Builders of small assembly and test machines need an enclosed ball screw linear slide that arrives ready to bolt down. It carries fixtures and pushes parts into place, lying flat, two shifts a day. The air is dry, at 10 to 40 °C, with dust and small chips but no coolant. Users must be able to grease it without taking covers off. A drive fault that runs it into either end at full speed, loaded and under peak torque, must leave it usable.

It must fit what users already have:
- **Machine table:** two rows of five holes, 68 mm apart at 100 mm pitch, bolted with M6 from below or M5 from above; two 5 mm pins in line with one row, 300 mm apart.
- **Payload plate:** four M6 at 75 × 65 mm, with two 5 mm pins 65 mm apart between them.
- **Servo:** 200 W, 220 V, 3,000 rpm, 0.64 N m rated and 1.91 N m peak; 60 mm flange, 50 mm pilot, four M4 on a 70 mm circle, shaft 11 × 30 mm.

We machine, grind and assemble in house. Regional suppliers cast, forge, mould, extrude, form sheet and wire, heat-treat and coat; catalogue parts are easy to get.

| Target | Value |
|---|---|
| Volume | 1,500 a year |
| Stroke | 300 mm |
| Payload | 50 kg, centre up to 100 mm ahead of the carriage's middle |
| Speed | 250 mm/s |
| Thrust before guide and seal drag | 682 N continuous, 2,040 N peak, taken at the payload face |
| Length, width, height, without leads | at most 760, 95, 90 mm |
| Mass with motor | at most 8.5 kg |
| Repeatability from one side | 0.02 mm |
| Straightness over the stroke | 0.05 mm |
| Enclosure | IP20, chips kept off the ball ways |
| Works cost with motor | at most €600 |

# The design

## What the thrust does to the carriage

The servo is given, so the screw's lead sets both speed and thrust. At 85% efficiency:

| Lead | Speed at 3,000 rpm | Rated thrust |
|---|---|---|
| 5 mm | 250 mm/s | 0.64 × 2π × 0.85 / 0.005 = 684 N |
| 10 mm | 500 mm/s | 342 N |

Only 5 mm gives the thrust. Peak torque gives 2,040 N.

The payload face is at 78 mm and the screw at 43 mm. Thrust therefore pitches the carriage by 682 × 0.035 = 24 N m, or 71 N m at peak. A 50 kg load 100 mm ahead adds 49 N m. The guide must carry 120 N m.

## Fitting guide, nut and motor into 95 mm

| Choice | Taken | Rejected |
|---|---|---|
| Guide | Hardened raceways in the base's walls, slider between them, ball rows 47 mm apart | Two size 15 rails beside the nut: 34 + 40 + 34 = 108 mm wide, even with the flange's flats turned toward them. One rail below it: rows about 15 mm apart, so a side load puts three times the force on the balls |
| Frame | Aluminium extrusion, about 2 kg | The same section in steel: 3.7 kg more, which breaks the mass limit |
| Motor | In line, 683 mm over all | Beside the body: 82 + 60 = 142 mm wide |
| Slot closure | Thin steel strip that passes through the carriage | Bellows: folded to a sixth of the stroke they need 50 mm an end, where 28 mm is free. Body, screw and raceways would grow by 44 mm |

The ball rows lie at 17.5 mm, below the nut's flange, so nut and guide share the width.

## A guide without play

Each side has one loop of fifty 4 mm balls, 22 of them in the loaded row. Gothic arches of radius 2.08 mm give four contacts, so two rows take load in every direction. The outermost ball at each end lies in the groove's crowned mouth and may carry nothing. The last of the other 20 are 38.7 mm from the middle, and Σx² over both rows is 22,000 mm². The 120 N m thus puts 120,000 × 38.7 / 22,000 = 211 N on such a ball, and the payload's weight adds 490 / 40 = 12 N. At 45° a contact bears 223 × √2 = 315 N. I estimate its stress at 2,500 MPa, against the usual static limit of 4,200 MPa. Preload comes on top.

The raceways are steel bars, held by aluminium lips rolled over their bevelled edges. Rolling disturbs them, so their arches are ground afterwards, with the base bolted down on its datums. Balls are then picked slightly over the measured grooves. At 40 °C the base outgrows the steel between its walls by 58 × 12 × 10⁻⁶ × 20 K = 0.014 mm; the balls' oversize must be worked out for that.

The slider is one piece of steel. An aluminium one would save about 1 kg, but needs two more ground inserts and their joints, and 1 kg matters little beside a 50 kg load.

## Screw, bearings and thrust path

The screw is 16 mm, rolled to C7. The cost aim decides this: one-sided repeatability doesn't need a ground thread. With a 13 mm root and 489 mm between bearings its speed limit is about 15.1 × 10⁷ × 13 / 489² = 8,200 rpm.

A pair of 7001 angular contact bearings takes thrust at the motor end. Thrust toward the motor reaches four M3 retainer screws: 2,040 / (4 × 5.03) = 101 MPa. An overrun at the far end makes that at most 278 MPa, against 450 MPa yield for A2-70. At the far end a 6000 bearing slides in its bore, because base and screw expand differently: 489 × 11 × 10⁻⁶ × 20 K = 0.11 mm.

The jaw coupling is rated 7.5 N m, against 1.91 N m. The encoder's 2,500 lines give 10,000 edges a turn, or 0.5 µm of travel.

## Running into the end

Load and carriage hold ½ × 51.8 × 0.25² = 1.6 J. Rotor and screw, at about 5 × 10⁻⁵ kg m² and 314 rad/s, hold 2.5 J. A polyurethane ring round the screw stops them in line with the thrust. At an estimated 1,000 N/mm it yields 5.6 mm against peak thrust and reaches 5.6 kN. At least 8.6 mm is free before the carriage cover meets the strip clamp's screws.

## Keeping chips out, letting grease in

The strip is 0.1 mm thick and 50 mm wide, over a 40 mm slot. Magnets in the side covers hold its edges down. In the carriage, ramps lift it 8.8 mm over the slider and pressers lay it back. Its bends have a 44.3 mm radius: 190,000 × 0.1 / (2 × 44.3) = 214 MPa, or an estimated 325 MPa where its pull tightens them, against about 965 MPa yield in full-hard temper. Fatigue at the laser-cut edges isn't shown and needs an endurance run. It is clamped under about 12 N, so that its crown doesn't arch up against the cover.

Two nipples show in notches of the carriage cover. One feeds the nut, the other both ball loops.

## Materials and processes at 1,500 a year

| Pieces | Material | Process and what it asks |
|---|---|---|
| Base, side covers, coupling housing | 6063-T6 | Extruded: constant sections, machined only where they fit |
| End block, bearing block, motor plate | 6061-T6 | Milled from flat bar: bores and dowel holes in few set-ups |
| Raceways | 100Cr6 | Bar, grooved soft, hardened, ground |
| Slider | 16MnCr5 | Investment cast, milled, case-hardened, ground: 1 mm inside corners |
| Turnarounds, return guides, ramps | Acetal | Moulded: 1° draft on the main walls of turnarounds and ramps |
| Carriage cover; bumpers | ABS; TPU | Moulded |
| Pressers | PA6 | Cut from extruded profile |
| Strip; clamps | 301 spring steel; 304 | Laser-cut flat |
| Ball retainers | 301 spring steel | Bent wire |
| Bearing retainer, spacer | C45 | Turned, blackened |

Screw with nut, bearings, balls, coupling, magnets, nipples, fasteners and motor are bought.

## Leads

The motor stands still, so no cable moves. Its power and encoder leads, 6 mm thick, leave on one side and end in plugs.

## Building and servicing it

1. Roll in the raceways, grind, wash and measure them, and press in the dowels.
2. Fit turnarounds and balls to the slider. A wire holds each open row.
3. Fit screw, nut and ramps, and run the slider into the base.
4. Fit the bearing block, fixed bearings and screw hub, then the floating bearing and end block. Dowels set both blocks.
5. Fit side covers, strip and carriage cover. Run a stroke, pull the strip tight and clamp it.
6. Fit housing and motor plate. The motor comes with its hub already clamped; the jaws plug together.

An M8 plug in the housing opens onto the screw hub's clamp screw for service.

## Check against the brief

| Target | Verdict |
|---|---|
| 1,500 a year | The processes suit it; grinding time per base is to be worked out |
| Stroke | Met: 300 mm, with 11.5 mm more to each bumper |
| Payload, 100 mm ahead | To be tested: estimated 2,500 MPa at the worst ball, before preload |
| Speed | Met: 250 mm/s |
| Thrust | 684 and 2,040 N leave nothing to spare, so the assumed 85% must be measured; the 7001 pair's axial rating is to be confirmed |
| Size | Met: 683 × 82 × 78 mm |
| Mass | Met by estimate: 6.9 kg planned, perhaps 7.4 with the steel slider; to be weighed |
| Repeatability, straightness | To be tested |
| IP20, chips | To be tested |
| Greasing | Met: both nipples are outside |
| Two shifts a day | Life not shown: guide, screw and 7001 pair must be rated for a duty cycle, which the buyer has yet to give; the strip needs its endurance run |
| Overrun | To be tested: 5.6 kN above the end block's screws brings the upper two to about 430 MPa, too near A2-70's yield, so they must become class 8.8 or stronger; the bearings need proof too |
| Table, payload and servo fits | Met |
| Cost | Not costed, which must be done before release; the rolled screw, extrusions and inserted raceways serve it |

Weak spots and limits of use:
- The ball stresses assume a true arch. The first article must prove the grinding in the base.
- The strip's pull falls as the cover creeps and ramps wear, so it is reset in service.
- Without a brake, the slide is for level use only.
- Without limit sensors, it homes slowly against a bumper.
- Only 2 mm of aluminium separates the M6 mounting threads from the raceways' backs. If tightening them shifts the arches of the first base, their torque must be limited.

design.py (build123d, millimetres) builds the pieces and their assembly, and ends with product, the parts list, where each made piece names the folder of its shop programs. Its other words: bodies: what moves as one, the first standing still; joins: how the copies of a body hold; joints: a tree, each at 0 in the pose drawn; flexible: thin and springy; stops: copies that meet at the end of a range; couples: gears, screws, belts and cables; cables: drawn only; order: each copy with the way it comes from, and how far; show: about six seconds of the product at work; set: formed after fitting; bends: pressed aside as the other moves; carries: the load of its use; yearly: how many are made in a year; spec: the ratings, loads, sizes and flows of such a product; drives: what moves each axis; tools: tool points with their payload; unit: two parts of one bought reducer or screw. Part 1 of 2:

FILE: design.py
"""Enclosed ball screw slide, 82 mm size: 300 mm stroke, 16 x 5 ball screw, inline 200 W servo.

X runs along the travel from the base's far end toward the motor, and Z rises from the base's underside.
Pieces of the frame and of the carriage keep that height in their own coordinates.
"""

import math

from build123d import *


# ---- Fastener holes
CLEAR = {2: 2.2, 2.5: 2.9, 3: 3.4, 4: 4.5, 5: 5.5}  # clearance drills
PITCH = {2: 0.4, 2.5: 0.45, 3: 0.5, 4: 0.7, 5: 0.8, 6: 1, 8: 1.25}  # metric coarse
CBORE_D, CBORE_DEPTH = 8, 5  # for an M4 cap head
DOWEL_D, DOWEL_L, DOWEL_DEPTH = 4, 12, 7
DOWEL_GRIP, DOWEL_SLIP = 0.02, 0.03  # reamed holes: pressed in; slipped on
PIN_D = 5  # the user's locating pins, H7
REAM_STOCK, REAM_ROOM = 0.2, 1
LEAD_IN = 0.5
DRAFT = 1

# ---- Axis
AXIS_Z = 43
STROKE = 300
OVERRUN = 11.5  # from each end of the stroke to its bumper
CARRIAGE_X = 309
LEAD = 5

# ---- Base
BASE_L, BASE_W, BASE_H = 488, 82, 37
BASE_EDGE = 1
FLUTE_Z0, FLUTE_Z1, FLUTE_DEPTH = 9.5, 23.5, 1  # shallow groove along each side; the band below it is the datum face
CHANNEL_W, FLOOR_Z, CHANNEL_R = 49, 8.5, 1.5
RELIEF_W, RELIEF_H = 48, 0.8  # the underside bears only below the walls
MOUNT_Y, MOUNT_PITCH, MOUNT_COUNT, MOUNT_END = 34, 100, 5, 25
MOUNT_D, MOUNT_MOUTH = 5.4, 0.4  # right through, so that it passes an M5 bolt from above
MOUNT_THREAD = 15  # M6 from below
MOUNT_X = [BASE_L - MOUNT_END - k * MOUNT_PITCH for k in range(MOUNT_COUNT)]
BASE_PINS = [(x, -MOUNT_Y) for x in (MOUNT_X[0] - MOUNT_PITCH / 2, MOUNT_X[-1] + MOUNT_PITCH / 2)]
BASE_PIN_DEPTH = 7
END_SCREWS = [(side * MOUNT_Y, z) for z in (6.5, 31) for side in (-1, 1)]
END_DOWELS = [(side * MOUNT_Y, 19) for side in (-1, 1)]
END_THREAD = 12

# ---- Ball guide
BALL_D, ROW_Y, ROW_Z = 4, 23.5, 17.5  # loaded rows
ROW_GAP = 1  # between slider and raceway
ARCH_R = 0.52 * BALL_D
ARCH_SHIFT = (ARCH_R - BALL_D / 2) / math.sqrt(2)
MOUTH_L, CROWN_L, CROWN = 1.5, 7, 0.03  # each groove opens to the return way's size, and is crowned so that a ball takes up its load by degrees
ROOT_W, ROOT_DEPTH = 1.6, 3.2  # relief for the grinding wheel and the retainer wire, from the balls' centre
RACE_T, RACE_H, RACE_EDGE, RACE_END = 5, 9.2, 1.5, 0.5  # the base's lips are rolled over its bevelled edges, and then its arch is ground
WIRE_D, WIRE_BEND, WIRE_HOOK, WIRE_PLAY = 0.8, 1.2, 3, 0.05  # ball retainer
TURN_R, WAY_D = 4, 4.7  # centre line of the ball turn, bore of the return way
ROW_BALLS, BALL_PITCH, TURN_STEP = 22, 4.07, 62  # balls in a straight row; degrees between the three in a turn
TURN_Y = ROW_Y - TURN_R
RETURN_Y = TURN_Y - TURN_R
TURN_T, TURN_H, TURN_IN, TURN_OUT = 8, 15, 8, 4.1  # turnaround
TURN_TIP_H, TURN_SHOULDER = 6.4, 2.5
TURN_SCREW_Z = 5.2
PEG_D, PEG_L, PEG_EDGE, PEG_Y, PEG_Z = 1.85, 2, 0.3, -3.8, 4.6  # two pegs locate a turnaround beside its return bore
PEG_HOLE_D, PEG_HOLE_DEPTH = 2.05, 2.5
PEG_RIBS, PEG_RIB_R, PEG_RIB_L, PEG_GRIP = 3, 0.3, 1.4, 0.08  # crush ribs centre each peg in its hole
SCOOP_D, SCOOP_START = 3.4, 3.3  # reaches into the raceway and lifts the balls out
HOOK_Y, HOOK_HOLE_D, HOOK_HOLE_DEPTH = -6, 1, 3.5
FORK_L, FORK_T, FORK_H, FORK_Y = 8, 1.2, 2, -0.3  # two ribs hold the retainer's leg, so that the wire cannot swing
GUIDE_R, GUIDE_H, GUIDE_GRIP = 3, 5.8, 0.08  # seat of the return guide, which is so much tight between its ends and across

# ---- Side covers and sealing strip
SIDE_W, SIDE_TOP, SIDE_WALL, SIDE_PLAY = 55, 65, 1.8, 0.4
FOOT_W, FOOT_DEPTH = 3 / 32 * 25.4, 0.7  # groove in the ledge that holds the cover's foot against a push
FOOT_Y = (SIDE_W - SIDE_WALL) / 2
SLOT_W = 40  # between the covers' lips
SIDE_KNEE_Z, SIDE_BACK_Y, SIDE_LIP_H = 52.5, 22.3, 2.7  # inside of the cover's head
SENSOR_Z, SENSOR_MOUTH = 59, CLEAR[3]  # T-slot for the brackets of the optional home and limit sensors
SENSOR_H, SENSOR_DEPTH, SENSOR_LIP = 5.9, 3.4, 1.2  # takes DIN 562 M3 square nuts, 5.5 x 1.8
SIDE_SCREW_X, SIDE_SCREW_Z = 4.5, 43
MAGNET_W, MAGNET_T, MAGNET_Y, MAGNET_PLAY, MAGNET_SUNK = 4, 1.5, 24, 0.2, 0.3
STRIP_W = 50
STRIP_T, STRIP_RISE, STRIP_FLAT, STRIP_FOOT = 0.1, 8.8, 24, 62.5  # the wave inside the carriage, from its middle
STRIP_ANGLE = 2 * math.degrees(math.atan(STRIP_RISE / (STRIP_FOOT - STRIP_FLAT)))
STRIP_R = (STRIP_FOOT - STRIP_FLAT) / 2 / math.sin(math.radians(STRIP_ANGLE))
STRIP_END, STRIP_SET = 1.5, 1  # short of each block; open slots let each end be set so far either way
CLAMP_L, CLAMP_T, CLAMP_R, CLAMP_SCREW_Y = 10, 1.21, 1, 15.5

# ---- End block and bearing block
BLOCK_T, BLOCK_EDGE = 15, 0.8
BLOCK_Z0 = 0.5  # blocks and motor mount stay clear of the user's table
ENTRY_D, ENTRY_X = 7, 3.5  # pocket through which a square nut enters the T-slot
END_TONGUE_L, TONGUE_Z0, TONGUE_FOOT_W = 10, 24, 20  # reaches in between the side covers
TONGUE_Z1, TONGUE_Z2, TONGUE_PLAY, TONGUE_R = 39.5, 52, 0.3, 7
TONGUE_THREAD = 7.5
# A ring round the screw, 1000 N/mm: it stops load, screw and rotor (4.1 J) from full speed against peak thrust in 5.6 of the 9 mm that are free
BUMPER_D, BUMPER_NOSE_D, BUMPER_BORE, BUMPER_NOSE_R = 34, 27.5, 21, 0.8  # its nose passes between the nut's screws
BUMPER_SHORE = "95 A"
BUMPER_FOOT, BUMPER_STEM_L, BUMPER_HOLE_L, BUMPER_GRIP = 2, 4, 5, 0.3
KNURL_H, KNURL_R, KNURL_L, KNURLS = 0.3, 0.8, 3, 12  # crush ribs on the bumper's stem
FLOAT_DEPTH = 19  # blind bore of the floating bearing
BEARING_LIP_D = 23
HOUSING_W, HOUSING_TOP = 64, 73

# ---- Coupling housing, motor plate and fixed bearing
HOUSING_L, HOUSING_R = 46, 1
HOUSING_BORE, PILOT_PLAY = 44, 0.04
TIE_SCREWS = [(side * y, AXIS_Z + z) for y, z in ((26.5, 15.5), (15.5, -26.5)) for side in (-1, 1)]
TIE_CBORE, TIE_THREAD = 6, 10.5
CLOCK_DOWEL = (0, 8)
PLUG_X, PLUG_DROP, PLUG_D, PLUG_THREAD = 22, 9, 8, 10  # service hole to the coupling's clamp screw, shut by a flush M8 set screw
PLATE_T, PLATE_EDGE = 16, 0.5
PLATE_SPIGOT, PLATE_BORE, PLATE_RECESS, MOTOR_THREAD = 3, 36, 4, 10
RETAINER_T, RETAINER_PCD, RETAINER_GAP, RETAINER_THREAD = 4, 36, 0.5, 7.5  # the gap keeps the outer rings clamped
SPACER_D, SPACER_BORE, SPACER_L, SPACER_EDGE = 17, 12.1, 11.5, 0.3
HOUSING_X = BASE_L + BLOCK_T
PLATE_X = HOUSING_X + HOUSING_L
MOTOR_X = PLATE_X + PLATE_T

# ---- Slider
SLIDER_L, SLIDER_Z0, SLIDER_STEP_Z, NECK_W = 90, 10, 27, 37
SLIDER_W = 2 * ROW_Y - ROW_GAP
CAST_R = 1  # inside corners of the casting
WING_L, WING_Z0, WING_Z1, WING_R = 66, 66, 72, 3.5  # passes between side covers and strip
LAND_L, LAND_Z = 56, 73  # under the crown of the strip's wave; it takes two grease plugs
PAD_L, PAD_W, PAD_Z, PAD_PITCH, PAD_Y = 15, 12, 78, 37.5, 32.5
RAIL_Z = 74.5  # between the pads
PAD_PIN_MOUTH = 0.3
NUT_SEAT_L = 48  # H7, from the far end: it pilots the nut of the 5 or the 10 mm lead
RUN_OUT_D = 29  # for the wheel, at the bottom of that seat
SCREW_WAY_D, NUT_THREAD = 20, 11.5
TURN_THREAD = 5
# Two separate grease ways, each through a ring groove that the nut's body closes: the near nipple feeds the nut, the far one both ball loops
NUT_GREASE_X, GREASE_Z = -13.5, (WING_Z0 + WING_Z1) / 2
LOOP_GREASE_X = -24
GREASE_PORTS = [(NUT_GREASE_X, -1), (LOOP_GREASE_X, 1)]
GREASE_D, GREASE_THREAD, GREASE_PLUG_THREAD, GREASE_PLUG_L = 3.3, 5.5, 4, 2.5  # the core of the M4 threads
CROSS_DEPTH, DROP_Y, DROP_DEPTH = 25, 13, 23  # in from a nipple, and down to its ring groove
RING_D, RING_W = 32, 4
BRANCH_Y, BRANCH_DEPTH, JET_D, JET_DEPTH = 10.5, 22, 1.5, 11.5  # two like branches meter it into the return bores and the loaded rows
FLAG_PITCH = 15  # two M3 threads under each rail take the flag of the optional sensors
RAMP_Z, RAMP_W, RAMP_END, RAMP_WALL, RAMP_PLAY = 64.5, 36, 52, 2, 1
RAMP_SCREW_X, RAMP_SCREW_Y, RAMP_THREAD, RAMP_CBORE, RAMP_BOSS_D = 39, 7.5, 5, 6.2, 9
PADS = [(k * PAD_PITCH, side * PAD_Y) for side in (-1, 1) for k in (-1, 0, 1)]
PAD_THREADS, PAD_PINS = [p for p in PADS if p[0]], [p for p in PADS if not p[0]]  # M6 and 5 H7
COVER_SCREWS = [(k * PAD_PITCH / 2, side * PAD_Y) for side in (-1, 1) for k in (-1, 1)]
FLAG_SCREWS = [((PAD_PITCH + k * FLAG_PITCH) / 2, side * PAD_Y) for side in (-1, 1) for k in (-1, 1)]
DROPS = [(x, side * DROP_Y, LAND_Z) for x, side in GREASE_PORTS]
BRANCHES = [(LOOP_GREASE_X, side * BRANCH_Y, SLIDER_Z0) for side in (-1, 1)]

# ---- Carriage cover
COVER_L, COVER_W, COVER_Z0, COVER_TOP = 132, 82, 67.5, 77.5
COVER_FLAT_L, COVER_END_W, COVER_END_Z, COVER_EDGE_R = 94, 69, 73.5, 0.8
COVER_WALL, WINDOW_PLAY = 2, 0.25
COVER_RECESS_D, COVER_RECESS, COVER_BOSS_D = 6.5, 1.5, 9
NOTCH_W = 7
PRESSER_T, PRESSER_L, PRESSER_TOP, PRESSER_PLAY = 3, 51, 72.5, 0.1
PRESSER_X, PRESSER_GAP = 56, 0.05  # it meets the strip where that still has 0.5 of air under it
RIB_T = 1.2

# ---- Bought: ball screw 16 x 5 with a DIN 69051 flanged nut, ends for 7001 and 6000 bearings
SCREW_D, SCREW_L, SCREW_X = 16, 477, 480.5  # threaded length and place of the fixed shoulder
JOURNAL_D, JOURNAL_L, JOURNAL_THREAD = 12, 39, 14  # its end is the shoulder for the coupling's hub
DRIVE_D, DRIVE_L = 10, 12
FREE_D, FREE_L = 10, 11
NUT_D, NUT_L, NUT_FLANGE_D, NUT_FLANGE_T, NUT_FLATS, NUT_PCD = 28, 50, 48, 10, 40, 38
NUT_PLAY, NUT_OIL_D = 0.02, 3  # g6 body; ordered with its oil hole in the body
BEARING_TONGUE_L = END_TONGUE_L + NUT_FLANGE_T  # so that one bumper suits both ends
BUMPER_L = (BASE_L - STROKE - SLIDER_L) / 2 - OVERRUN - BEARING_TONGUE_L
NUT_SCREWS = [(NUT_PCD / 2 * math.cos(math.radians(a)), AXIS_Z + NUT_PCD / 2 * math.sin(math.radians(a))) for a in (45, 135, 225, 315)]
FIXED_OD, FLOAT_OD, BEARING_B = 28, 26, 8
CLIP_GROOVE_D, CLIP_GROOVE_W, CLIP_T, CLIP_B, CLIP_LUG, CLIP_GAP, CLIP_HOLE = 9.6, 1.1, 1, 1.8, 3.3, 2.4, 1.5  # DIN 471 10 x 1
LOCKNUT_AF, LOCKNUT_D, LOCKNUT_L = 19, 24, 8
RETAINER_SPIGOT = HOUSING_X + RETAINER_GAP - SCREW_X - 2 * BEARING_B
RETAINER_SCREWS = [(RETAINER_PCD / 2 * math.cos(math.radians(a)), RETAINER_PCD / 2 * math.sin(math.radians(a))) for a in (45, 135, 225, 315)]

# ---- Bought: jaw coupling, grease nipple, servo motor with a 60 mm flange, plugs
COUPLING_D, HUB_L, JAW_GAP, JAW_L, JAW_ANGLE, SPIDER_BORE = 30, 11, 13, 11.5, 45, 12
HUB_SLIT, HUB_SEAT = 1, 4
COUPLING_X = SCREW_X + JOURNAL_L
NIPPLE_AF, NIPPLE_H, NIPPLE_THREAD = 5, 2.5, 4
MOTOR_W, MOTOR_L, MOTOR_FLANGE_T, MOTOR_FLANGE_R = 60, 103, 7.5, 5
MOTOR_FACE_W, MOTOR_FLUTE, MOTOR_FLUTE_R, MOTOR_SEAMS, MOTOR_SEAM = 38, 24, 6, (68, 74), 0.4
MOTOR_PILOT_D, MOTOR_PILOT_L, MOTOR_PCD, SHAFT_D, SHAFT_L = 50, 3, 70, 11, 30  # the 200 W pattern with an 11 mm shaft and holes for M4
ROTOR_D, ROTOR_X, ROTOR_L, ROTOR_END = 28, 20, 42, 90
MOTOR_SCREWS = [(MOTOR_PCD / 2 * math.cos(math.radians(a)), MOTOR_PCD / 2 * math.sin(math.radians(a))) for a in (45, 135, 225, 315)]
CAP_SCREW_X, CAP_SCREW_Y, CAP_SCREW_D, CAP_SCREW_SEAT = 100, -11, 3, 4
LABEL_X, LABEL_L, LABEL_W, LABEL_T = 40, 52, 27, 0.2
OUTLET_L, OUTLET_W, OUTLET_H, LEAD_D = 14, 12, 10, 6
ENCODER_OUTLET, POWER_OUTLET = (84, 6), (62, -10)  # along the motor and above its axis, on the far side
PLUG_L, PLUG_PITCH = 24, 4.2
ENCODER_PLUG_AT, POWER_PLUG_AT = (400, 53), (420, 70)

MIN, MID, MAX = Align.MIN, Align.CENTER, Align.MAX


def both_sides(half):
    """A section that is symmetric about its vertical axis, from its right half."""
    return half + [(-p[0], *p[1:]) for p in reversed(half)]


def outline(corners):
    """A face from its corners; a third number is that corner's radius."""
    with BuildSketch() as face:
        Polygon(*[p[:2] for p in corners], align=None)
        for u, v, r in (p for p in corners if len(p) > 2):
            fillet(face.vertices().sort_by_distance((u, v, 0))[0], r)
    return face.sketch


def drill(places, way, d, depth, mouth=0):
    """Holes of one size that run along way from their places, with a lead-in at the mouth if asked."""
    with Locations(*[Plane(origin=place, z_dir=way) for place in places]):
        Cylinder(d / 2, depth, align=(MID, MID, MIN), mode=Mode.SUBTRACT)
        if mouth:
            Cone(d / 2 + mouth, d / 2, mouth, align=(MID, MID, MIN), mode=Mode.SUBTRACT)


def tap_drill_depth(size, depth):
    return depth + 3 * PITCH[size]


def tap(places, way, size, depth):
    """Blind tapped holes, with the tap drill's room beyond the thread."""
    drill(places, way, size, depth)
    drill(places, way, size - PITCH[size], tap_drill_depth(size, depth))


def ream(places, way, d, depth, over=0):
    """Blind H7 holes, or so much over, with the pilot drill's room beyond the reamer."""
    drill(places, way, d + over, depth, LEAD_IN)
    drill(places, way, d - REAM_STOCK, depth + REAM_ROOM)


def on_x(x, points):
    return [(x, y, z) for y, z in points]


def on_z(z, points):
    return [(x, y, z) for x, y in points]


PLUS_X, MINUS_X, UP, DOWN = (1, 0, 0), (-1, 0, 0), (0, 0, 1), (0, 0, -1)


# ---------------------------------------------------------------- base and guide

def base_section(seat):
    """seat: the upper half of a raceway's seat, from the wall's face outward, about the ball row's height."""
    side, wall = BASE_W / 2, CHANNEL_W / 2
    return both_sides([
        (RELIEF_W / 2 - RELIEF_H, RELIEF_H), (RELIEF_W / 2, 0), (side - LEAD_IN, 0), (side, LEAD_IN),
        (side, FLUTE_Z0), (side - FLUTE_DEPTH, FLUTE_Z0 + FLUTE_DEPTH), (side - FLUTE_DEPTH, FLUTE_Z1 - FLUTE_DEPTH), (side, FLUTE_Z1),
        (side, BASE_H - BASE_EDGE), (side - BASE_EDGE, BASE_H), (wall, BASE_H),
        *[(y, ROW_Z + z) for y, z in seat], *[(y, ROW_Z - z) for y, z in reversed(seat)], (wall, FLOOR_Z, CHANNEL_R)])


def base_body(seat):
    mounts = [(x, side * MOUNT_Y) for x in MOUNT_X for side in (-1, 1)]
    section = outline(base_section(seat))
    with BuildPart() as base:
        extrude(Plane.YZ * section, amount=BASE_L, dir=PLUS_X)
        with Locations((0, -FOOT_Y, BASE_H), (0, FOOT_Y, BASE_H)):
            Box(BASE_L, FOOT_W, FOOT_DEPTH, align=(MIN, MID, MAX), mode=Mode.SUBTRACT)
        drill(on_z(BASE_H, mounts), DOWN, MOUNT_D, BASE_H, MOUNT_MOUTH)
        drill(on_z(0, mounts), UP, 6, MOUNT_THREAD)
        ream(on_z(0, BASE_PINS), UP, PIN_D, BASE_PIN_DEPTH)
        for x, way in ((0, PLUS_X), (BASE_L, MINUS_X)):
            tap(on_x(x, END_SCREWS), way, 4, END_THREAD)
            drill(on_x(x, END_DOWELS), way, DOWEL_D - DOWEL_GRIP, DOWEL_L / 2 + REAM_ROOM, LEAD_IN)  # reamed
    return base.part


def make_base():
    """With its lips rolled over the raceways."""
    wall, face = CHANNEL_W / 2, ROW_Y + ROW_GAP / 2
    return base_body([(wall, RACE_H / 2 - RACE_EDGE + wall - face), (face + RACE_EDGE, RACE_H / 2), (face + RACE_T, RACE_H / 2)])


def ball_groove(y, z, toward):
    """The Gothic arch for a ball at (y, z), in a face that lies toward +y or -y of it."""
    with BuildSketch() as groove:
        with Locations((y - toward * ARCH_SHIFT, z - ARCH_SHIFT)):
            Circle(ARCH_R)
        with Locations((y - toward * ARCH_SHIFT, z + ARCH_SHIFT)):
            Circle(ARCH_R, mode=Mode.INTERSECT)
        with Locations((y + toward * ROOT_DEPTH / 2, z)):
            Rectangle(ROOT_DEPTH, ROOT_W)
    return groove.sketch


def groove_entry():
    """Radius about the balls' line, and depth from the end: the mouth and the crown, which runs out into the arch."""
    return [(WAY_D / 2, 0), (BALL_D / 2 + CROWN, MOUTH_L), (BALL_D / 2 - CROWN / 3, CROWN_L)]


def groove_entries(x0, x1, rows):
    """What is ground out of both ends of the grooves along rows."""
    section = outline([(0, 0), *groove_entry(), (0, CROWN_L)])
    with BuildPart() as entry:
        revolve(Plane.XZ * section, axis=Axis.Z)
    return [toward(way, place) * entry.part for x, way in ((x0, PLUS_X), (x1, MINUS_X)) for place in on_x(x, rows)]


def make_raceway():
    """About the centre of the ball row."""
    groove, entries = ball_groove(0, 0, 1), groove_entries(RACE_END, BASE_L - RACE_END, [(0, 0)])
    with BuildPart() as raceway:
        with BuildSketch(Plane.YZ.offset(RACE_END)) as section:
            with Locations((ROW_GAP / 2, 0)):
                Rectangle(RACE_T, RACE_H, align=(MIN, MID))
            chamfer(section.vertices().group_by(Axis.X)[0], RACE_EDGE)
            add(groove, mode=Mode.SUBTRACT)
        extrude(amount=BASE_L - 2 * RACE_END)
        add(entries, mode=Mode.SUBTRACT)
    return raceway.part


def slider_section(width, bottom, top):
    rail_in, rail_out = PAD_Y - PAD_W / 2, PAD_Y + PAD_W / 2
    return outline(both_sides([
        (width / 2, bottom), (width / 2, SLIDER_STEP_Z), (NECK_W / 2, SLIDER_STEP_Z, CAST_R), (NECK_W / 2, WING_Z0, CAST_R),
        (rail_out, WING_Z0), (rail_out, top), (rail_in, top), (rail_in, WING_Z1, CAST_R)]))


def ramp_seats():
    """Pockets in both ends of the slider, where the strip dips between the rails."""
    with BuildPart() as seats:
        with BuildSketch(Plane.XY.offset(RAMP_Z)):
            with Locations((-SLIDER_L / 2, 0), (SLIDER_L / 2, 0)):
                RectangleRounded(SLIDER_L - WING_L, 2 * PAD_Y - PAD_W, WING_R)
        extrude(amount=RAIL_Z - RAMP_Z)
        fillet(seats.edges().group_by(Axis.Z)[0], 0.8 * CAST_R)
    return seats.part


def slider_land():
    with BuildPart() as land:
        with Locations((0, 0, WING_Z1)):
            Box(LAND_L, NECK_W, LAND_Z - WING_Z1, align=(MID, MID, MIN))
    return land.part


def make_slider():
    rail_out, end = PAD_Y + PAD_W / 2, SLIDER_L / 2
    section, seats, land = slider_section(SLIDER_W, SLIDER_Z0, RAIL_Z), ramp_seats(), slider_land()
    grooves = [ball_groove(side * ROW_Y, ROW_Z, -side) for side in (-1, 1)]
    entries = groove_entries(-end, end, [(-ROW_Y, ROW_Z), (ROW_Y, ROW_Z)])
    with BuildPart() as slider:
        with BuildSketch(Plane.YZ):
            add(section)
            add(grooves, mode=Mode.SUBTRACT)
            with Locations((-RETURN_Y, ROW_Z), (RETURN_Y, ROW_Z)):
                Circle(WAY_D / 2, mode=Mode.SUBTRACT)
        extrude(amount=end, both=True)
        with Locations(*on_z(RAIL_Z, PADS)):
            Box(PAD_L, PAD_W, PAD_Z - RAIL_Z, align=(MID, MID, MIN))
        add(land)
        add([seats, *entries], mode=Mode.SUBTRACT)

        drill([(-end, 0, AXIS_Z)], PLUS_X, NUT_D, NUT_SEAT_L, LEAD_IN)
        drill([(NUT_SEAT_L - end, 0, AXIS_Z)], MINUS_X, RUN_OUT_D, RING_W)
        drill([(end, 0, AXIS_Z)], MINUS_X, SCREW_WAY_D, SLIDER_L, LEAD_IN)
        tap(on_x(-end, NUT_SCREWS), PLUS_X, 5, NUT_THREAD)
        for x, way in ((-end, PLUS_X), (end, MINUS_X)):
            tap(on_x(x, turnaround_screws()), way, 2, TURN_THREAD)
            drill(on_x(x, turnaround_pegs()), way, PEG_HOLE_D, PEG_HOLE_DEPTH, PEG_EDGE)

        drill(on_z(PAD_Z, PAD_THREADS), DOWN, 6, PAD_Z - WING_Z0)
        drill(on_z(PAD_Z, PAD_PINS), DOWN, PIN_D, PAD_Z - WING_Z0, PAD_PIN_MOUTH)
        drill(on_z(RAIL_Z, COVER_SCREWS), DOWN, 2.5, RAIL_Z - WING_Z0)
        drill(on_z(RAIL_Z, FLAG_SCREWS), DOWN, 3, RAIL_Z - WING_Z0)
        tap(on_z(RAMP_Z, ramp_screws()), DOWN, 3, RAMP_THREAD)

        for x, side in GREASE_PORTS:
            drill([(x - RING_W / 2, 0, AXIS_Z)], PLUS_X, RING_D, RING_W)
            drill([(x, side * rail_out, GREASE_Z)], (0, -side, 0), 4, GREASE_THREAD)
            drill([(x, side * rail_out, GREASE_Z)], (0, -side, 0), GREASE_D, CROSS_DEPTH)
            drill([(LOOP_GREASE_X, side * SLIDER_W / 2, ROW_Z)], (0, -side, 0), JET_D, JET_DEPTH)
        for places, way, depth in ((DROPS, DOWN, DROP_DEPTH), (BRANCHES, UP, BRANCH_DEPTH)):
            drill(places, way, 4, GREASE_PLUG_THREAD)
            drill(places, way, GREASE_D, depth)
    return slider.part


def turnaround_screws():
    return [(side * TURN_Y, ROW_Z + k * TURN_SCREW_Z) for side in (-1, 1) for k in (-1, 1)]


def turnaround_pegs():
    return [(side * (TURN_Y + PEG_Y), ROW_Z + k * PEG_Z) for side in (-1, 1) for k in (-1, 1)]


def ramp_screws():
    return [(k * RAMP_SCREW_X, side * RAMP_SCREW_Y) for k in (-1, 1) for side in (-1, 1)]


def turn_pocket():
    """The balls' way and the seat of the return guide, about the centre of the turn."""
    with BuildPart() as pocket:
        with BuildSketch(Plane.XZ):
            Rectangle(TURN_R, WAY_D, align=(MIN, MID))
            Rectangle(GUIDE_R, GUIDE_H, align=(MIN, MID))
            with Locations((TURN_R, 0)):
                Circle(WAY_D / 2)
        revolve(axis=Axis.Z)
    return pocket.part


def make_turnaround():
    section = outline([(-TURN_IN, -TURN_TIP_H / 2), (-TURN_SHOULDER, -TURN_H / 2), (TURN_OUT, -TURN_H / 2),
                       (TURN_OUT, TURN_H / 2), (-TURN_SHOULDER, TURN_H / 2), (-TURN_IN, TURN_TIP_H / 2)])
    pocket = turn_pocket()
    with BuildPart() as turnaround:
        extrude(Plane.YZ * section, amount=TURN_T, taper=DRAFT)
        with BuildSketch(Plane.YZ.offset(SCOOP_START)):
            with Locations((TURN_R, 0)):
                Circle(SCOOP_D / 2)
        extrude(amount=TURN_T - SCOOP_START, taper=DRAFT)
        with BuildSketch(Plane.YZ.offset(TURN_T)):
            with Locations(*[(FORK_Y, k * (HOOK_HOLE_D + FORK_T) / 2) for k in (-1, 1)]):
                Rectangle(FORK_L, FORK_T)
        extrude(amount=FORK_H)
        with BuildSketch(Plane.YZ):
            with Locations((PEG_Y, -PEG_Z), (PEG_Y, PEG_Z)):
                Circle(PEG_D / 2)
        extrude(amount=-PEG_L)
        chamfer(turnaround.edges().group_by(Axis.X)[0], PEG_EDGE)
        with Locations(Plane.YZ), Locations((PEG_Y, -PEG_Z), (PEG_Y, PEG_Z)), PolarLocations((PEG_HOLE_D + PEG_GRIP) / 2 - PEG_RIB_R, PEG_RIBS):
            Cone(2 * PEG_RIB_R / 3, PEG_RIB_R, PEG_RIB_L, align=(MID, MID, MAX))
        add(pocket, mode=Mode.SUBTRACT)
        drill([(0, 0, k * TURN_SCREW_Z) for k in (-1, 1)], PLUS_X, CLEAR[2], TURN_T)
        drill([(TURN_T, HOOK_Y, 0)], MINUS_X, HOOK_HOLE_D, HOOK_HOLE_DEPTH)
    return turnaround.part


def make_return_guide():
    with BuildPart() as guide:
        with BuildSketch(Plane.YZ):
            Rectangle(GUIDE_R + GUIDE_GRIP / 2, GUIDE_H + GUIDE_GRIP, align=(MAX, MID))
            with Locations((-TURN_R, 0)):
                Circle(WAY_D / 2, mode=Mode.SUBTRACT)
        revolve(axis=Axis.Z, revolution_arc=180)
    return guide.part


def retainer_path():
    """Corners of the wire's centre line, about the middle of the ball row."""
    reach, out, hook = SLIDER_L / 2 + TURN_T + WIRE_BEND, (BALL_D + WIRE_D) / 2 + WIRE_PLAY, HOOK_Y - TURN_R
    tip = SLIDER_L / 2 + TURN_T - WIRE_HOOK
    return [(-tip, hook), (-reach, hook), (-reach, out), (reach, out), (reach, hook), (tip, hook)]


def make_ball_retainer():
    with BuildPart() as wire:
        with BuildLine() as path:
            FilletPolyline(*retainer_path(), radius=WIRE_BEND)
        with BuildSketch(Plane(origin=retainer_path()[0], z_dir=MINUS_X)):
            Circle(WIRE_D / 2)
        sweep(path=path.line)
    return wire.part


def ball_loop(side):
    """Centres of one loop's balls on the slider: the loaded row, the return row, the turns at -x and at +x."""
    row = [(k - (ROW_BALLS - 1) / 2) * BALL_PITCH for k in range(ROW_BALLS)]
    turn = [math.radians(k * TURN_STEP) for k in (-1, 0, 1)]
    return ([(x, side * ROW_Y, ROW_Z) for x in row] + [(x, side * RETURN_Y, ROW_Z) for x in row]
            + [(end * (SLIDER_L / 2 + TURN_R * math.cos(a)), side * TURN_Y + TURN_R * math.sin(a), ROW_Z) for end in (-1, 1) for a in turn])


# ---------------------------------------------------------------- covers and sealing strip

def side_cover_section():
    out, lip, inner = SIDE_W / 2, SLOT_W / 2, SIDE_W / 2 - SIDE_WALL
    near, far = MAGNET_Y - MAGNET_W / 2 - MAGNET_PLAY, MAGNET_Y + MAGNET_W / 2 + MAGNET_PLAY
    floor = SIDE_TOP - MAGNET_T - MAGNET_SUNK
    corners = outline([
        (inner, BASE_H - FOOT_DEPTH), (out, BASE_H - FOOT_DEPTH), (out, SIDE_TOP - LEAD_IN), (out - LEAD_IN, SIDE_TOP),
        (far, SIDE_TOP), (far, floor), (near, floor), (near, SIDE_TOP), (lip, SIDE_TOP), (lip, SIDE_TOP - SIDE_LIP_H),
        (SIDE_BACK_Y, SIDE_TOP - SIDE_LIP_H - (SIDE_BACK_Y - lip)), (SIDE_BACK_Y, SIDE_KNEE_Z + inner - SIDE_BACK_Y), (inner, SIDE_KNEE_Z)])
    with BuildSketch() as section:
        add(corners)
        with Locations((out - SENSOR_DEPTH, SENSOR_Z)):
            Rectangle(SENSOR_DEPTH - SENSOR_LIP, SENSOR_H, align=(MIN, MID), mode=Mode.SUBTRACT)
            Rectangle(SENSOR_DEPTH, SENSOR_MOUTH, align=(MIN, MID), mode=Mode.SUBTRACT)
    return section.sketch


def make_side_cover():
    section = side_cover_section()
    with BuildPart() as cover:
        extrude(Plane.YZ * section, amount=BASE_L / 2 - SIDE_PLAY, both=True)
        drill([(k * (BASE_L / 2 - SIDE_SCREW_X), SIDE_W / 2, SIDE_SCREW_Z) for k in (-1, 1)], (0, -1, 0), CLEAR[3], SIDE_WALL)
    return cover.part


def strip_band(above, below, ends):
    """The side view of a band that follows the strip's underside, about the middle of the carriage."""
    lines = [strip_line(lift, ends) for lift in (above, below)]
    with BuildSketch() as band:
        with BuildLine():
            add(lines)
            for x in ends:
                Line((x, SIDE_TOP + above), (x, SIDE_TOP + below))
        make_face()
    return band.sketch


def strip_line(lift, ends):
    """The strip's wave seen from the side, lift above its underside, about the middle of the carriage."""
    turn, top, foot = math.radians(STRIP_ANGLE), SIDE_TOP + STRIP_RISE + lift, SIDE_TOP + lift
    knee_x, knee_z = STRIP_FLAT + (STRIP_R + lift) * math.sin(turn), top - (STRIP_R + lift) * (1 - math.cos(turn))
    with BuildLine() as wave:
        Line((-STRIP_FLAT, top), (STRIP_FLAT, top))
        for k, end in zip((-1, 1), ends):
            RadiusArc((k * STRIP_FLAT, top), (k * knee_x, knee_z), k * (STRIP_R + lift))
            RadiusArc((k * knee_x, knee_z), (k * STRIP_FOOT, foot), -k * (STRIP_R - lift))
            Line((k * STRIP_FOOT, foot), (end, foot))
    return wave.line


def clamp_screws():
    return [(x, side * CLAMP_SCREW_Y) for x in (CLAMP_L / 2, BASE_L - CLAMP_L / 2) for side in (-1, 1)]


def make_sealing_strip():
    """Flat as made, and drawn as it lies over the ramps: the wave is elastic and travels with the carriage."""
    band = strip_band(STRIP_T, 0, (STRIP_END - CARRIAGE_X, BASE_L - STRIP_END - CARRIAGE_X))
    with BuildPart() as strip:
        extrude(Plane.XZ * band, amount=STRIP_W / 2, both=True)
        with BuildSketch(Plane.XY.offset(SIDE_TOP)):
            with Locations(*[(x - CARRIAGE_X, side * CLAMP_SCREW_Y) for x in (0, BASE_L) for side in (-1, 1)]):
                SlotCenterToCenter(CLAMP_L + 2 * STRIP_SET, CLEAR[3])
        extrude(amount=STRIP_T, mode=Mode.SUBTRACT)
    return strip.part


def make_strip_clamp():
    with BuildPart() as clamp:
        with BuildSketch():
            RectangleRounded(CLAMP_L, STRIP_W, CLAMP_R)
            with Locations((0, -CLAMP_SCREW_Y), (0, CLAMP_SCREW_Y)):
                Circle(CLEAR[3] / 2, mode=Mode.SUBTRACT)
        extrude(amount=CLAMP_T)
    return clamp.part


def ramp_body(wall):
    """The ramp's outside, or with a wall the room inside it."""
    start = WING_L / 2 + RAMP_PLAY
    under = strip_band(-wall, -2 * STRIP_RISE, (-COVER_L, COVER_L))
    with BuildPart() as body:
        with BuildSketch(Plane.XY.offset(RAMP_Z)):
            with Locations((start + wall, 0)):
                Rectangle(RAMP_END - start - 3 * wall, RAMP_W - 2 * wall, align=(MIN, MID))
        extrude(amount=WING_Z1 + STRIP_RISE - RAMP_Z, taper=DRAFT)
        extrude(Plane.XZ * under, amount=RAMP_W, both=True, mode=Mode.INTERSECT)
    return body.part


def ramp_bosses():
    """Screw bosses that run into the ramp's back wall."""
    with BuildPart() as bosses:
        with BuildSketch(Plane.XY.offset(RAMP_Z)):
            with Locations(*ramp_screws()[2:]):
                Circle(RAMP_BOSS_D / 2)
                Rectangle(RAMP_SCREW_X - WING_L / 2, RAMP_BOSS_D, align=(MAX, MID))
        extrude(amount=STRIP_RISE + 1, taper=-DRAFT)
    return bosses.part


def make_strip_ramp():
    outside, room, screws = ramp_body(0), ramp_body(RAMP_WALL) - ramp_bosses(), ramp_screws()[2:]
    with BuildPart() as ramp:
        add(outside)
        add(room, mode=Mode.SUBTRACT)
        with BuildSketch(Plane.XY.offset(RAMP_Z + RAMP_WALL)):
            with Locations(*screws):
                Circle(RAMP_CBORE / 2)
        extrude(amount=STRIP_RISE, taper=-DRAFT, mode=Mode.SUBTRACT)
        drill(on_z(RAMP_Z, screws), UP, CLEAR[3], RAMP_WALL)
    return ramp.part


def presser_section():
    """Its round nose lies in the hollow of the strip's wave."""
    nose = SIDE_TOP + STRIP_R - math.sqrt((STRIP_R - STRIP_T - PRESSER_GAP - PRESSER_T / 2) ** 2 - (STRIP_FOOT - PRESSER_X) ** 2)
    with BuildSketch() as section:
        with Locations((0, nose)):
            Circle(PRESSER_T / 2)
            Rectangle(PRESSER_T, PRESSER_TOP - nose, align=(MID, MIN))
        chamfer(section.vertices().group_by(Axis.Y)[-1], LEAD_IN)
    return section.sketch


def make_strip_presser():
    section = presser_section()
    with BuildPart() as presser:
        extrude(Plane.XZ * section, amount=PRESSER_L / 2, both=True)
    return presser.part


def cover_body(wall):
    """The carriage cover's outside, or with a wall the room inside it."""
    end, flat = COVER_L / 2, COVER_FLAT_L / 2
    plan = outline(both_sides([(flat, -COVER_W / 2), (end, -COVER_END_W / 2), (end, COVER_END_W / 2), (flat, COVER_W / 2)]))
    side = outline(both_sides([(end, COVER_Z0), (end, COVER_END_Z - wall), (flat, COVER_TOP - wall)]))
    with BuildPart() as body:
        with BuildSketch(Plane.XY.offset(COVER_Z0)):
            add(plan)
            if wall:
                offset(amount=-wall, kind=Kind.INTERSECTION)
        extrude(amount=COVER_TOP - COVER_Z0, taper=DRAFT)
        extrude(Plane.XZ * side, amount=COVER_W, both=True, mode=Mode.INTERSECT)
        if not wall:
            walls = body.faces().filter_by(lambda f: abs(f.normal_at().Z) < 0.5)
            fillet(walls.edges().filter_by(lambda e: e.bounding_box().min.Z > COVER_Z0 + 1), COVER_EDGE_R)
    return body.part


def cover_notches():
    """Arches over the grease nipples, open toward the rim."""
    with BuildPart() as notches:
        for x, side in GREASE_PORTS:
            with BuildSketch(Plane.XZ):
                with Locations((x, GREASE_Z)):
                    Circle(NOTCH_W / 2)
                    Rectangle(NOTCH_W, GREASE_Z - COVER_Z0, align=(MID, MAX))
            extrude(amount=-side * COVER_W / 2)
    return notches.part


def make_carriage_cover():
    outside, room, notches = cover_body(0), cover_body(COVER_WALL), cover_notches()
    slot = PRESSER_T + 2 * PRESSER_PLAY
    with BuildPart() as cover:
        add(outside)
        add(room, mode=Mode.SUBTRACT)
        with Locations(*on_z(RAIL_Z, COVER_SCREWS)):
            Cylinder(COVER_BOSS_D / 2, COVER_TOP - COVER_WALL - RAIL_Z, align=(MID, MID, MIN))
        for k in (-1, 1):  # a socket in each end takes the presser
            with BuildSketch(Plane.XY.offset(COVER_Z0)):
                with Locations((k * PRESSER_X, 0)):
                    Rectangle(slot + 2 * RIB_T, PRESSER_L + 2 * RIB_T + 2 * WINDOW_PLAY)
            extrude(amount=PRESSER_TOP + COVER_WALL - COVER_Z0, taper=-DRAFT)
            with BuildSketch(Plane.XY.offset(PRESSER_TOP)):
                with Locations((k * PRESSER_X, 0)):
                    Rectangle(slot, PRESSER_L + 2 * WINDOW_PLAY)
            extrude(amount=PRESSER_TOP - COVER_Z0, dir=DOWN, taper=-DRAFT, mode=Mode.SUBTRACT)
        with Locations(*on_z(COVER_TOP - COVER_WALL, PADS)):
            Box(PAD_L + 2 * WINDOW_PLAY, PAD_W + 2 * WINDOW_PLAY, COVER_WALL, align=(MID, MID, MIN), mode=Mode.SUBTRACT)
        drill(on_z(COVER_TOP, COVER_SCREWS), DOWN, COVER_RECESS_D, COVER_RECESS)
        drill(on_z(COVER_TOP, COVER_SCREWS), DOWN, CLEAR[2.5], COVER_TOP - RAIL_Z)
        add(notches, mode=Mode.SUBTRACT)
    return cover.part


# ---------------------------------------------------------------- end blocks and motor mount

def block_section(width, top, edge):
    """The base's outline below the ledges, with a narrower head above them."""
    side = BASE_W / 2
    return both_sides([(side, BLOCK_Z0), (side, BASE_H - BASE_EDGE), (side - BASE_EDGE, BASE_H), (width / 2, BASE_H), (width / 2, top - edge), (width / 2 - edge, top)])


def tongue_section():
    wide, lip = SIDE_W / 2 - SIDE_WALL, SLOT_W / 2 - TONGUE_PLAY
    return both_sides([(TONGUE_FOOT_W / 2, TONGUE_Z0), (wide, TONGUE_Z1), (wide, TONGUE_Z2), (lip, TONGUE_Z2 + wide - lip, TONGUE_R), (lip, SIDE_TOP)])


def block_holes(inward):
    """What both blocks share; the face that meets the base is x = 0, and the tongue points along inward."""
    along = (inward, 0, 0)
    drill(on_x(-inward * BLOCK_T, END_SCREWS), along, CBORE_D, CBORE_DEPTH)
    drill(on_x(-inward * BLOCK_T, END_SCREWS), along, CLEAR[4], BLOCK_T)
    for side in (-1, 1):
        tap([(inward * CLAMP_L / 2, side * CLAMP_SCREW_Y, SIDE_TOP)], DOWN, 3, TONGUE_THREAD)
        tap([(inward * SIDE_SCREW_X, side * (SIDE_W / 2 - SIDE_WALL), SIDE_SCREW_Z)], (0, -side, 0), 3, TONGUE_THREAD)


def make_end_block():
    section, tongue = outline(block_section(SIDE_W, SIDE_TOP, BLOCK_EDGE)), outline(tongue_section())
    with BuildPart() as block:
        extrude(Plane.YZ * section, amount=BLOCK_T, dir=MINUS_X)
        chamfer(block.faces().sort_by(Axis.X)[0].edges(), BLOCK_EDGE)
        for side in (-1, 1):
            with BuildSketch(Plane.XZ.offset(side * SIDE_W / 2)):
                with Locations((0, SENSOR_Z)):
                    SlotCenterToCenter(2 * ENTRY_X, ENTRY_D)
            extrude(amount=-side * SENSOR_DEPTH, mode=Mode.SUBTRACT)
        extrude(Plane.YZ * tongue, amount=END_TONGUE_L, dir=PLUS_X)
        drill([(END_TONGUE_L, 0, AXIS_Z)], MINUS_X, FLOAT_OD, FLOAT_DEPTH, LEAD_IN)  # H7: the 6000 bearing slides in it, and the bumper sits in its mouth
        ream(on_x(0, END_DOWELS), MINUS_X, DOWEL_D, DOWEL_DEPTH, DOWEL_SLIP)
        block_holes(1)
    return block.part


def make_bearing_block():
    section, tongue = outline(block_section(HOUSING_W, HOUSING_TOP, LEAD_IN)), outline(tongue_section())
    with BuildPart() as block:
        extrude(Plane.YZ * section, amount=BLOCK_T, dir=PLUS_X)
        extrude(Plane.YZ * tongue, amount=BEARING_TONGUE_L, dir=MINUS_X)
        drill([(BLOCK_T, 0, AXIS_Z)], MINUS_X, FIXED_OD, HOUSING_X - SCREW_X, LEAD_IN)  # H7 for the 7001 pair
        drill([(-BEARING_TONGUE_L, 0, AXIS_Z)], PLUS_X, BEARING_LIP_D, BEARING_TONGUE_L)
        drill([(-BEARING_TONGUE_L, 0, AXIS_Z)], PLUS_X, FLOAT_OD, BUMPER_HOLE_L, LEAD_IN)
        drill(on_x(0, END_DOWELS), PLUS_X, DOWEL_D + DOWEL_SLIP, BLOCK_T, LEAD_IN)  # reamed through, in one holding with the bearings' bore
        tap([(BLOCK_T, y, AXIS_Z + z) for y, z in RETAINER_SCREWS], MINUS_X, 3, RETAINER_THREAD)
        tap(on_x(BLOCK_T, TIE_SCREWS), MINUS_X, 4, TIE_THREAD)
        ream(on_x(BLOCK_T, [CLOCK_DOWEL]), MINUS_X, DOWEL_D, DOWEL_L / 2, -DOWEL_GRIP)
        block_holes(-1)
    return block.part


def make_bumper():
    """Along Z, with its shoulder on z = 0."""
    seat, bore = (FLOAT_OD + BUMPER_GRIP) / 2, BUMPER_BORE / 2
    section = outline([(bore, -BUMPER_STEM_L), (seat - LEAD_IN, -BUMPER_STEM_L), (seat, LEAD_IN - BUMPER_STEM_L), (seat, 0), (BUMPER_D / 2, 0),
                       (BUMPER_D / 2, BUMPER_FOOT), (BUMPER_NOSE_D / 2, BUMPER_L, BUMPER_NOSE_R), (bore, BUMPER_L)])
    with BuildPart() as bumper:
        revolve(Plane.XZ * section, axis=Axis.Z)
        with PolarLocations(seat + KNURL_H - KNURL_R, KNURLS):
            Cone(KNURL_R - KNURL_H / 2, KNURL_R, KNURL_L, align=(MID, MID, MAX))
    return bumper.part


def make_bearing_retainer():
    """Along Z, with the flange's underside on z = 0. Its rim centres the coupling housing."""
    rim, spigot, bore, edge = (HOUSING_BORE - PILOT_PLAY) / 2, (FIXED_OD - PILOT_PLAY) / 2, BEARING_LIP_D / 2, LEAD_IN
    section = outline([(bore, -RETAINER_SPIGOT), (spigot - edge, -RETAINER_SPIGOT), (spigot, edge - RETAINER_SPIGOT), (spigot, 0),
                       (rim, 0), (rim, RETAINER_T - edge), (rim - edge, RETAINER_T), (bore, RETAINER_T)])
    with BuildPart() as retainer:
        revolve(Plane.XZ * section, axis=Axis.Z)
        drill(on_z(0, RETAINER_SCREWS), UP, CLEAR[3], RETAINER_T)
    return retainer.part


def make_spacer():
    with BuildPart() as spacer:
        Cylinder(SPACER_D / 2, SPACER_L, align=(MID, MID, MIN))
        Hole(SPACER_BORE / 2)
        chamfer(spacer.edges().filter_by(GeomType.CIRCLE), SPACER_EDGE)
    return spacer.part


def housing_section(radius):
    return both_sides([(HOUSING_W / 2, BLOCK_Z0, radius), (HOUSING_W / 2, HOUSING_TOP, radius)])


def make_coupling_housing():
    section, plug = outline(housing_section(HOUSING_R)), (PLUG_X, -HOUSING_W / 2, AXIS_Z - PLUG_DROP)
    with BuildPart() as housing:
        extrude(Plane.YZ * section, amount=HOUSING_L, dir=PLUS_X)
        drill(on_x(0, TIE_SCREWS), PLUS_X, CLEAR[4], HOUSING_L)
        for x, way in ((0, PLUS_X), (HOUSING_L, MINUS_X)):
            drill([(x, 0, AXIS_Z)], way, HOUSING_BORE, HOUSING_L, LEAD_IN)
            ream(on_x(x, [CLOCK_DOWEL]), way, DOWEL_D, DOWEL_DEPTH, DOWEL_SLIP)
        drill([plug], (0, 1, 0), PLUG_D, PLUG_THREAD, LEAD_IN)
        drill([plug], (0, 1, 0), round(PLUG_D - PITCH[PLUG_D], 1), HOUSING_W / 2)
    return housing.part


def make_motor_plate():
    section, screws = outline(housing_section(PLATE_EDGE)), [(y, AXIS_Z + z) for y, z in MOTOR_SCREWS]
    with BuildPart() as plate:
        extrude(Plane.YZ * section, amount=PLATE_T, dir=PLUS_X)
        with BuildSketch(Plane.YZ):
            with Locations((0, AXIS_Z)):
                Circle((HOUSING_BORE - PILOT_PLAY) / 2)
        extrude(amount=-PLATE_SPIGOT)
        chamfer(plate.faces().sort_by(Axis.X)[0].edges(), LEAD_IN)
        drill([(PLATE_T, 0, AXIS_Z)], MINUS_X, MOTOR_PILOT_D, PLATE_RECESS, LEAD_IN)  # H7 for the pilot of a 60 mm servo flange
        drill([(PLATE_T, 0, AXIS_Z)], MINUS_X, PLATE_BORE, PLATE_T + PLATE_SPIGOT)
        tap(on_x(PLATE_T, screws), MINUS_X, 4, MOTOR_THREAD)
        drill(on_x(PLATE_T, TIE_SCREWS), MINUS_X, CBORE_D, TIE_CBORE)
        drill(on_x(PLATE_T, TIE_SCREWS), MINUS_X, CLEAR[4], PLATE_T)
        ream(on_x(0, [CLOCK_DOWEL]), PLUS_X, DOWEL_D, DOWEL_L / 2, -DOWEL_GRIP)
    return plate.part


# ---------------------------------------------------------------- bought parts

def make_ball_screw():
    """Along Z: the fixed shoulder is z = 0 and the drive end lies above it."""
    with BuildPart() as screw:
        Cylinder(SCREW_D / 2, SCREW_L, align=(MID, MID, MAX))  # the ball thread, at its major diameter
        Cylinder(JOURNAL_D / 2, JOURNAL_L, align=(MID, MID, MIN))
        Cylinder(DRIVE_D / 2, JOURNAL_L + DRIVE_L, align=(MID, MID, MIN))
        Cylinder(FREE_D / 2, SCREW_L + FREE_L, align=(MID, MID, MAX))
        rims = screw.edges().filter_by(GeomType.CIRCLE).sort_by(Axis.Z)
        chamfer([rims[0], rims[-1], *rims.filter_by(lambda e: e.radius > JOURNAL_D / 2 + 1)], LEAD_IN)
        with BuildSketch(Plane.XY.offset(-SCREW_L - BEARING_B)):  # circlip groove
            Circle(FREE_D)
            Circle(CLIP_GROOVE_D / 2, mode=Mode.SUBTRACT)
        extrude(amount=-CLIP_GROOVE_W, mode=Mode.SUBTRACT)
    return screw.part

def make_ball_nut():
    """Along Z: the flange seats with its underside, z = 0."""
    with BuildPart() as nut:
        with BuildSketch():
            Circle(NUT_FLANGE_D / 2)
            Rectangle(NUT_FLANGE_D, NUT_FLATS, mode=Mode.INTERSECT)
            with PolarLocations(0, 2), PolarLocations(NUT_PCD / 2, 3, -45, 135):
                Circle(CLEAR[5] / 2, mode=Mode.SUBTRACT)
        extrude(amount=NUT_FLANGE_T)
        Cylinder((NUT_D - NUT_PLAY) / 2, NUT_L - NUT_FLANGE_T, align=(MID, MID, MAX))
        chamfer(nut.edges().sort_by(Axis.Z)[0], 0.8)
        Hole(SCREW_D / 2)
        drill([(0, 0, NUT_FLANGE_T)], DOWN, (SCREW_D + NUT_D) / 2, 1)  # seat of the wiper
        drill([(0, 0, -SLIDER_L / 2 - NUT_GREASE_X)], (0, -1, 0), NUT_OIL_D, NUT_D)
    return nut.part


def make_inner_ring(bore, outside):
    with BuildPart() as ring:
        Cylinder(bore / 2 + 0.16 * (outside - bore), BEARING_B, align=(MID, MID, MIN))
        Hole(bore / 2)
    return ring.part


def make_outer_ring(bore, outside):
    """With its balls and shields as one."""
    with BuildPart() as ring:
        Cylinder(outside / 2, BEARING_B, align=(MID, MID, MIN))
        chamfer(ring.edges().filter_by(GeomType.CIRCLE), 0.3)
        Hole(bore / 2 + 0.16 * (outside - bore) + 0.05)
        for z, way in ((0, UP), (BEARING_B, DOWN)):
            drill([(0, 0, z)], way, outside - 0.3 * (outside - bore), 0.3)
    return ring.part


def make_circlip():
    inner, across = CLIP_GROOVE_D / 2, (CLIP_GAP + CLIP_LUG) / 2
    with BuildPart() as clip:
        with BuildSketch():
            with Locations((0, 0.2 * CLIP_B)):
                Circle(inner + 0.8 * CLIP_B)
            Rectangle(CLIP_GAP + 2 * CLIP_LUG, inner + CLIP_LUG, align=(MID, MAX))
            Circle(inner + CLIP_LUG, mode=Mode.INTERSECT)
            Circle(inner, mode=Mode.SUBTRACT)
            Rectangle(CLIP_GAP, 2 * inner, align=(MID, MAX), mode=Mode.SUBTRACT)
            with Locations(*[(k * across, -math.sqrt((inner + CLIP_LUG / 2) ** 2 - across**2)) for k in (-1, 1)]):
                Circle(CLIP_HOLE / 2, mode=Mode.SUBTRACT)
        extrude(amount=CLIP_T)
    return clip.part


def make_locknut():
    with BuildPart() as nut:
        with BuildSketch():
            Rectangle(LOCKNUT_AF, LOCKNUT_AF)
            Circle(LOCKNUT_D / 2, mode=Mode.INTERSECT)
            Circle(JOURNAL_D / 2, mode=Mode.SUBTRACT)
        extrude(amount=LOCKNUT_L)
        drill([(0, 0, LOCKNUT_L / 2)], (0, 1, 0), 4, LOCKNUT_D)
    return nut.part


def jaws(start, length):
    """The two jaws of a hub, or their room in the spider."""
    reach, half = COUPLING_D, math.radians(JAW_ANGLE / 2)
    with BuildPart() as pair:
        with BuildSketch(Plane.XY.offset(start)):
            with PolarLocations(0, 2):
                Polygon((0, 0), (reach, -reach * math.tan(half)), (reach, reach * math.tan(half)), align=None)
            Circle(COUPLING_D / 2, mode=Mode.INTERSECT)
            Circle(SPIDER_BORE / 2 + 2, mode=Mode.SUBTRACT)
        extrude(amount=length)
    return pair.part


def make_coupling_hub(bore):
    """Along Z with the jaws on top; the clamp screw lies along X and crosses the slit at -Y."""
    pair = jaws(HUB_L, JAW_L)
    with BuildPart() as hub:
        Cylinder(COUPLING_D / 2, HUB_L, align=(MID, MID, MIN))
        Hole(bore / 2)
        Box(HUB_SLIT, COUPLING_D, HUB_L, align=(MID, MAX, MIN), mode=Mode.SUBTRACT)
        add(pair)
        drill([(-HUB_SEAT, -PLUG_DROP, HUB_L / 2)], MINUS_X, 6, COUPLING_D)
        drill([(0, -PLUG_DROP, HUB_L / 2)], MINUS_X, CLEAR[3], HUB_SEAT)
        drill([(0, -PLUG_DROP, HUB_L / 2)], PLUS_X, 3, COUPLING_D)
    return hub.part


def make_spider():
    pair = jaws(0, JAW_GAP)
    with BuildPart() as spider:
        Cylinder(COUPLING_D / 2, JAW_GAP, align=(MID, MID, MIN))
        Hole(SPIDER_BORE / 2)
        with PolarLocations(0, 2, angular_range=180):
            add(pair, mode=Mode.SUBTRACT)
    return spider.part


def make_motor():
    """Along X from the flange's face, about the shaft."""
    side, face = MOTOR_W / 2, MOTOR_FACE_W / 2
    corner = [(side, face, 0.8), (MOTOR_FLUTE, face, MOTOR_FLUTE_R), (face, MOTOR_FLUTE, MOTOR_FLUTE_R), (face, side, 0.8)]
    section = outline(both_sides([(p[0], -p[1], *p[2:]) for p in reversed(corner)] + corner))
    rotor = rotor_body(0.3)
    with BuildPart() as motor:
        with BuildSketch(Plane.YZ):
            RectangleRounded(MOTOR_W, MOTOR_W, MOTOR_FLANGE_R)
        extrude(amount=MOTOR_FLANGE_T)
        extrude(Plane.YZ * section, amount=MOTOR_L, dir=PLUS_X)
        for x in MOTOR_SEAMS:  # stator, rear end shield, encoder cap
            with BuildSketch(Plane.YZ.offset(x)):
                add(section)
                offset(amount=-MOTOR_SEAM, kind=Kind.INTERSECTION, mode=Mode.SUBTRACT)
            extrude(amount=MOTOR_SEAM, mode=Mode.SUBTRACT)
        with BuildSketch(Plane.YZ):
            Circle((MOTOR_PILOT_D - PILOT_PLAY) / 2)
        extrude(amount=-MOTOR_PILOT_L)
        for x, z in (ENCODER_OUTLET, POWER_OUTLET):
            with BuildSketch(Plane.XZ.offset(-side)):
                with Locations((x, z)):
                    RectangleRounded(OUTLET_L, OUTLET_W, 2)
            extrude(amount=-OUTLET_H)
        drill(on_x(0, MOTOR_SCREWS), PLUS_X, CLEAR[4], MOTOR_FLANGE_T)
        with BuildSketch(Plane.XY.offset(side)):  # the sunk head of the encoder cap's screw
            with Locations((CAP_SCREW_X, CAP_SCREW_Y)):
                Circle(CAP_SCREW_SEAT / 2)
                Circle(CAP_SCREW_D / 2, mode=Mode.SUBTRACT)
                RegularPolygon(CAP_SCREW_D / 4, 6)
        extrude(amount=-1, mode=Mode.SUBTRACT)
        add(rotor, mode=Mode.SUBTRACT)
    return motor.part


def rotor_body(gap):
    with BuildPart() as rotor:
        with BuildSketch(Plane.YZ.offset(-SHAFT_L)):
            Circle(SHAFT_D / 2 + gap / 6)
        extrude(amount=SHAFT_L + ROTOR_END + gap)
        chamfer(rotor.faces().sort_by(Axis.X)[0].edges(), LEAD_IN)
        with BuildSketch(Plane.YZ.offset(ROTOR_X - gap)):
            Circle(ROTOR_D / 2 + gap)
        extrude(amount=ROTOR_L + 2 * gap)
    return rotor.part


def make_motor_rotor():
    return rotor_body(0)


def make_rating_plate():
    with BuildPart() as label:
        with BuildSketch():
            RectangleRounded(LABEL_L, LABEL_W, 1)
        extrude(amount=LABEL_T)
    return label.part


def make_plug(rows):
    """A keyed housing of rows x rows contacts, lying on z = 0; its lead enters at x = 0."""
    size = rows * PLUG_PITCH + 2
    with BuildPart() as plug:
        Box(PLUG_L, size, size, align=(MAX, MID, MIN))
        with Locations((-PLUG_L, 0, size)):
            Box(PLUG_L / 3, 3, 1.5, align=(MIN, MID, MIN))  # key and catch
        with BuildSketch(Plane.YZ.offset(-PLUG_L)):
            with Locations((0, size / 2)), GridLocations(PLUG_PITCH, PLUG_PITCH, rows, rows):
                Rectangle(PLUG_PITCH - 1, PLUG_PITCH - 1)
        extrude(amount=PLUG_L / 3, mode=Mode.SUBTRACT)
    return plug.part


def make_magnet_strip():
    with BuildPart() as magnet:
        Box(BASE_L - 2 * STRIP_END, MAGNET_W, MAGNET_T, align=(MID, MID, MAX))
    return magnet.part


def make_grease_nipple():
    with BuildPart() as nipple:
        with BuildSketch():
            RegularPolygon(NIPPLE_AF / 2, 6, major_radius=False)
        extrude(amount=NIPPLE_H)
        Cylinder(4 / 2, NIPPLE_THREAD, align=(MID, MID, MAX))
        drill([(0, 0, NIPPLE_H)], DOWN, 1.2, NIPPLE_H + NIPPLE_THREAD, 1)  # funnel for the gun's point
    return nipple.part


def make_ball():
    with BuildPart() as ball:
        Sphere(BALL_D / 2)
    return ball.part


def make_dowel():
    with BuildPart() as dowel:
        Cylinder(DOWEL_D / 2, DOWEL_L, align=(MID, MID, MIN))
        chamfer(dowel.edges().filter_by(GeomType.CIRCLE), 0.4)
    return dowel.part


HEADS = {  # diameter, height, key
    "cap": {2: (3.8, 2, 1.5), 3: (5.5, 3, 2.5), 4: (7, 4, 3), 5: (8.5, 5, 4)},  # ISO 4762
    "button": {2.5: (4.7, 1.4, 1.5), 3: (5.7, 1.65, 2)},  # ISO 7380
    "set": {4: (4, 0, 2), 8: (8, 0, 4)},  # ISO 4026
}


def make_screw(kind, d, length):
    across, high, key = HEADS[kind][d]
    with BuildPart() as screw:
        Cylinder(d / 2, length, align=(MID, MID, MAX))
        chamfer(screw.edges().sort_by(Axis.Z)[0], 0.6 * PITCH[d])
        if kind == "cap":
            Cylinder(across / 2, high, align=(MID, MID, MIN))
            chamfer(screw.edges().sort_by(Axis.Z)[-1], 0.1 * d)
        if kind == "button":
            with BuildSketch(Plane.XZ):
                with BuildLine():
                    Polyline((0.65 * key, high), (0, high), (0, 0), (across / 2, 0), (across / 2, 0.15 * high))
                    RadiusArc((across / 2, 0.15 * high), (0.65 * key, high), -0.6 * across)
                make_face()
            revolve(axis=Axis.Z)
        with BuildSketch(Plane.XY.offset(high)):
            RegularPolygon(key / 2, 6, major_radius=False)
        extrude(amount=-0.6 * high or -0.4 * length, mode=Mode.SUBTRACT)
    return screw.part


def toward(way, place):
    """Places a piece that is built along Z so that its Z points along way."""
    return Location(Plane(origin=place, x_dir=(0, 1, 0) if way[0] else (1, 0, 0), z_dir=way))


def on_axis(x):
    return toward(PLUS_X, (x, 0, AXIS_Z))


def named(piece, first, last=None):
    return [f"{piece}-{k}" for k in (range(first, last + 1) if last else range(1, first + 1))]
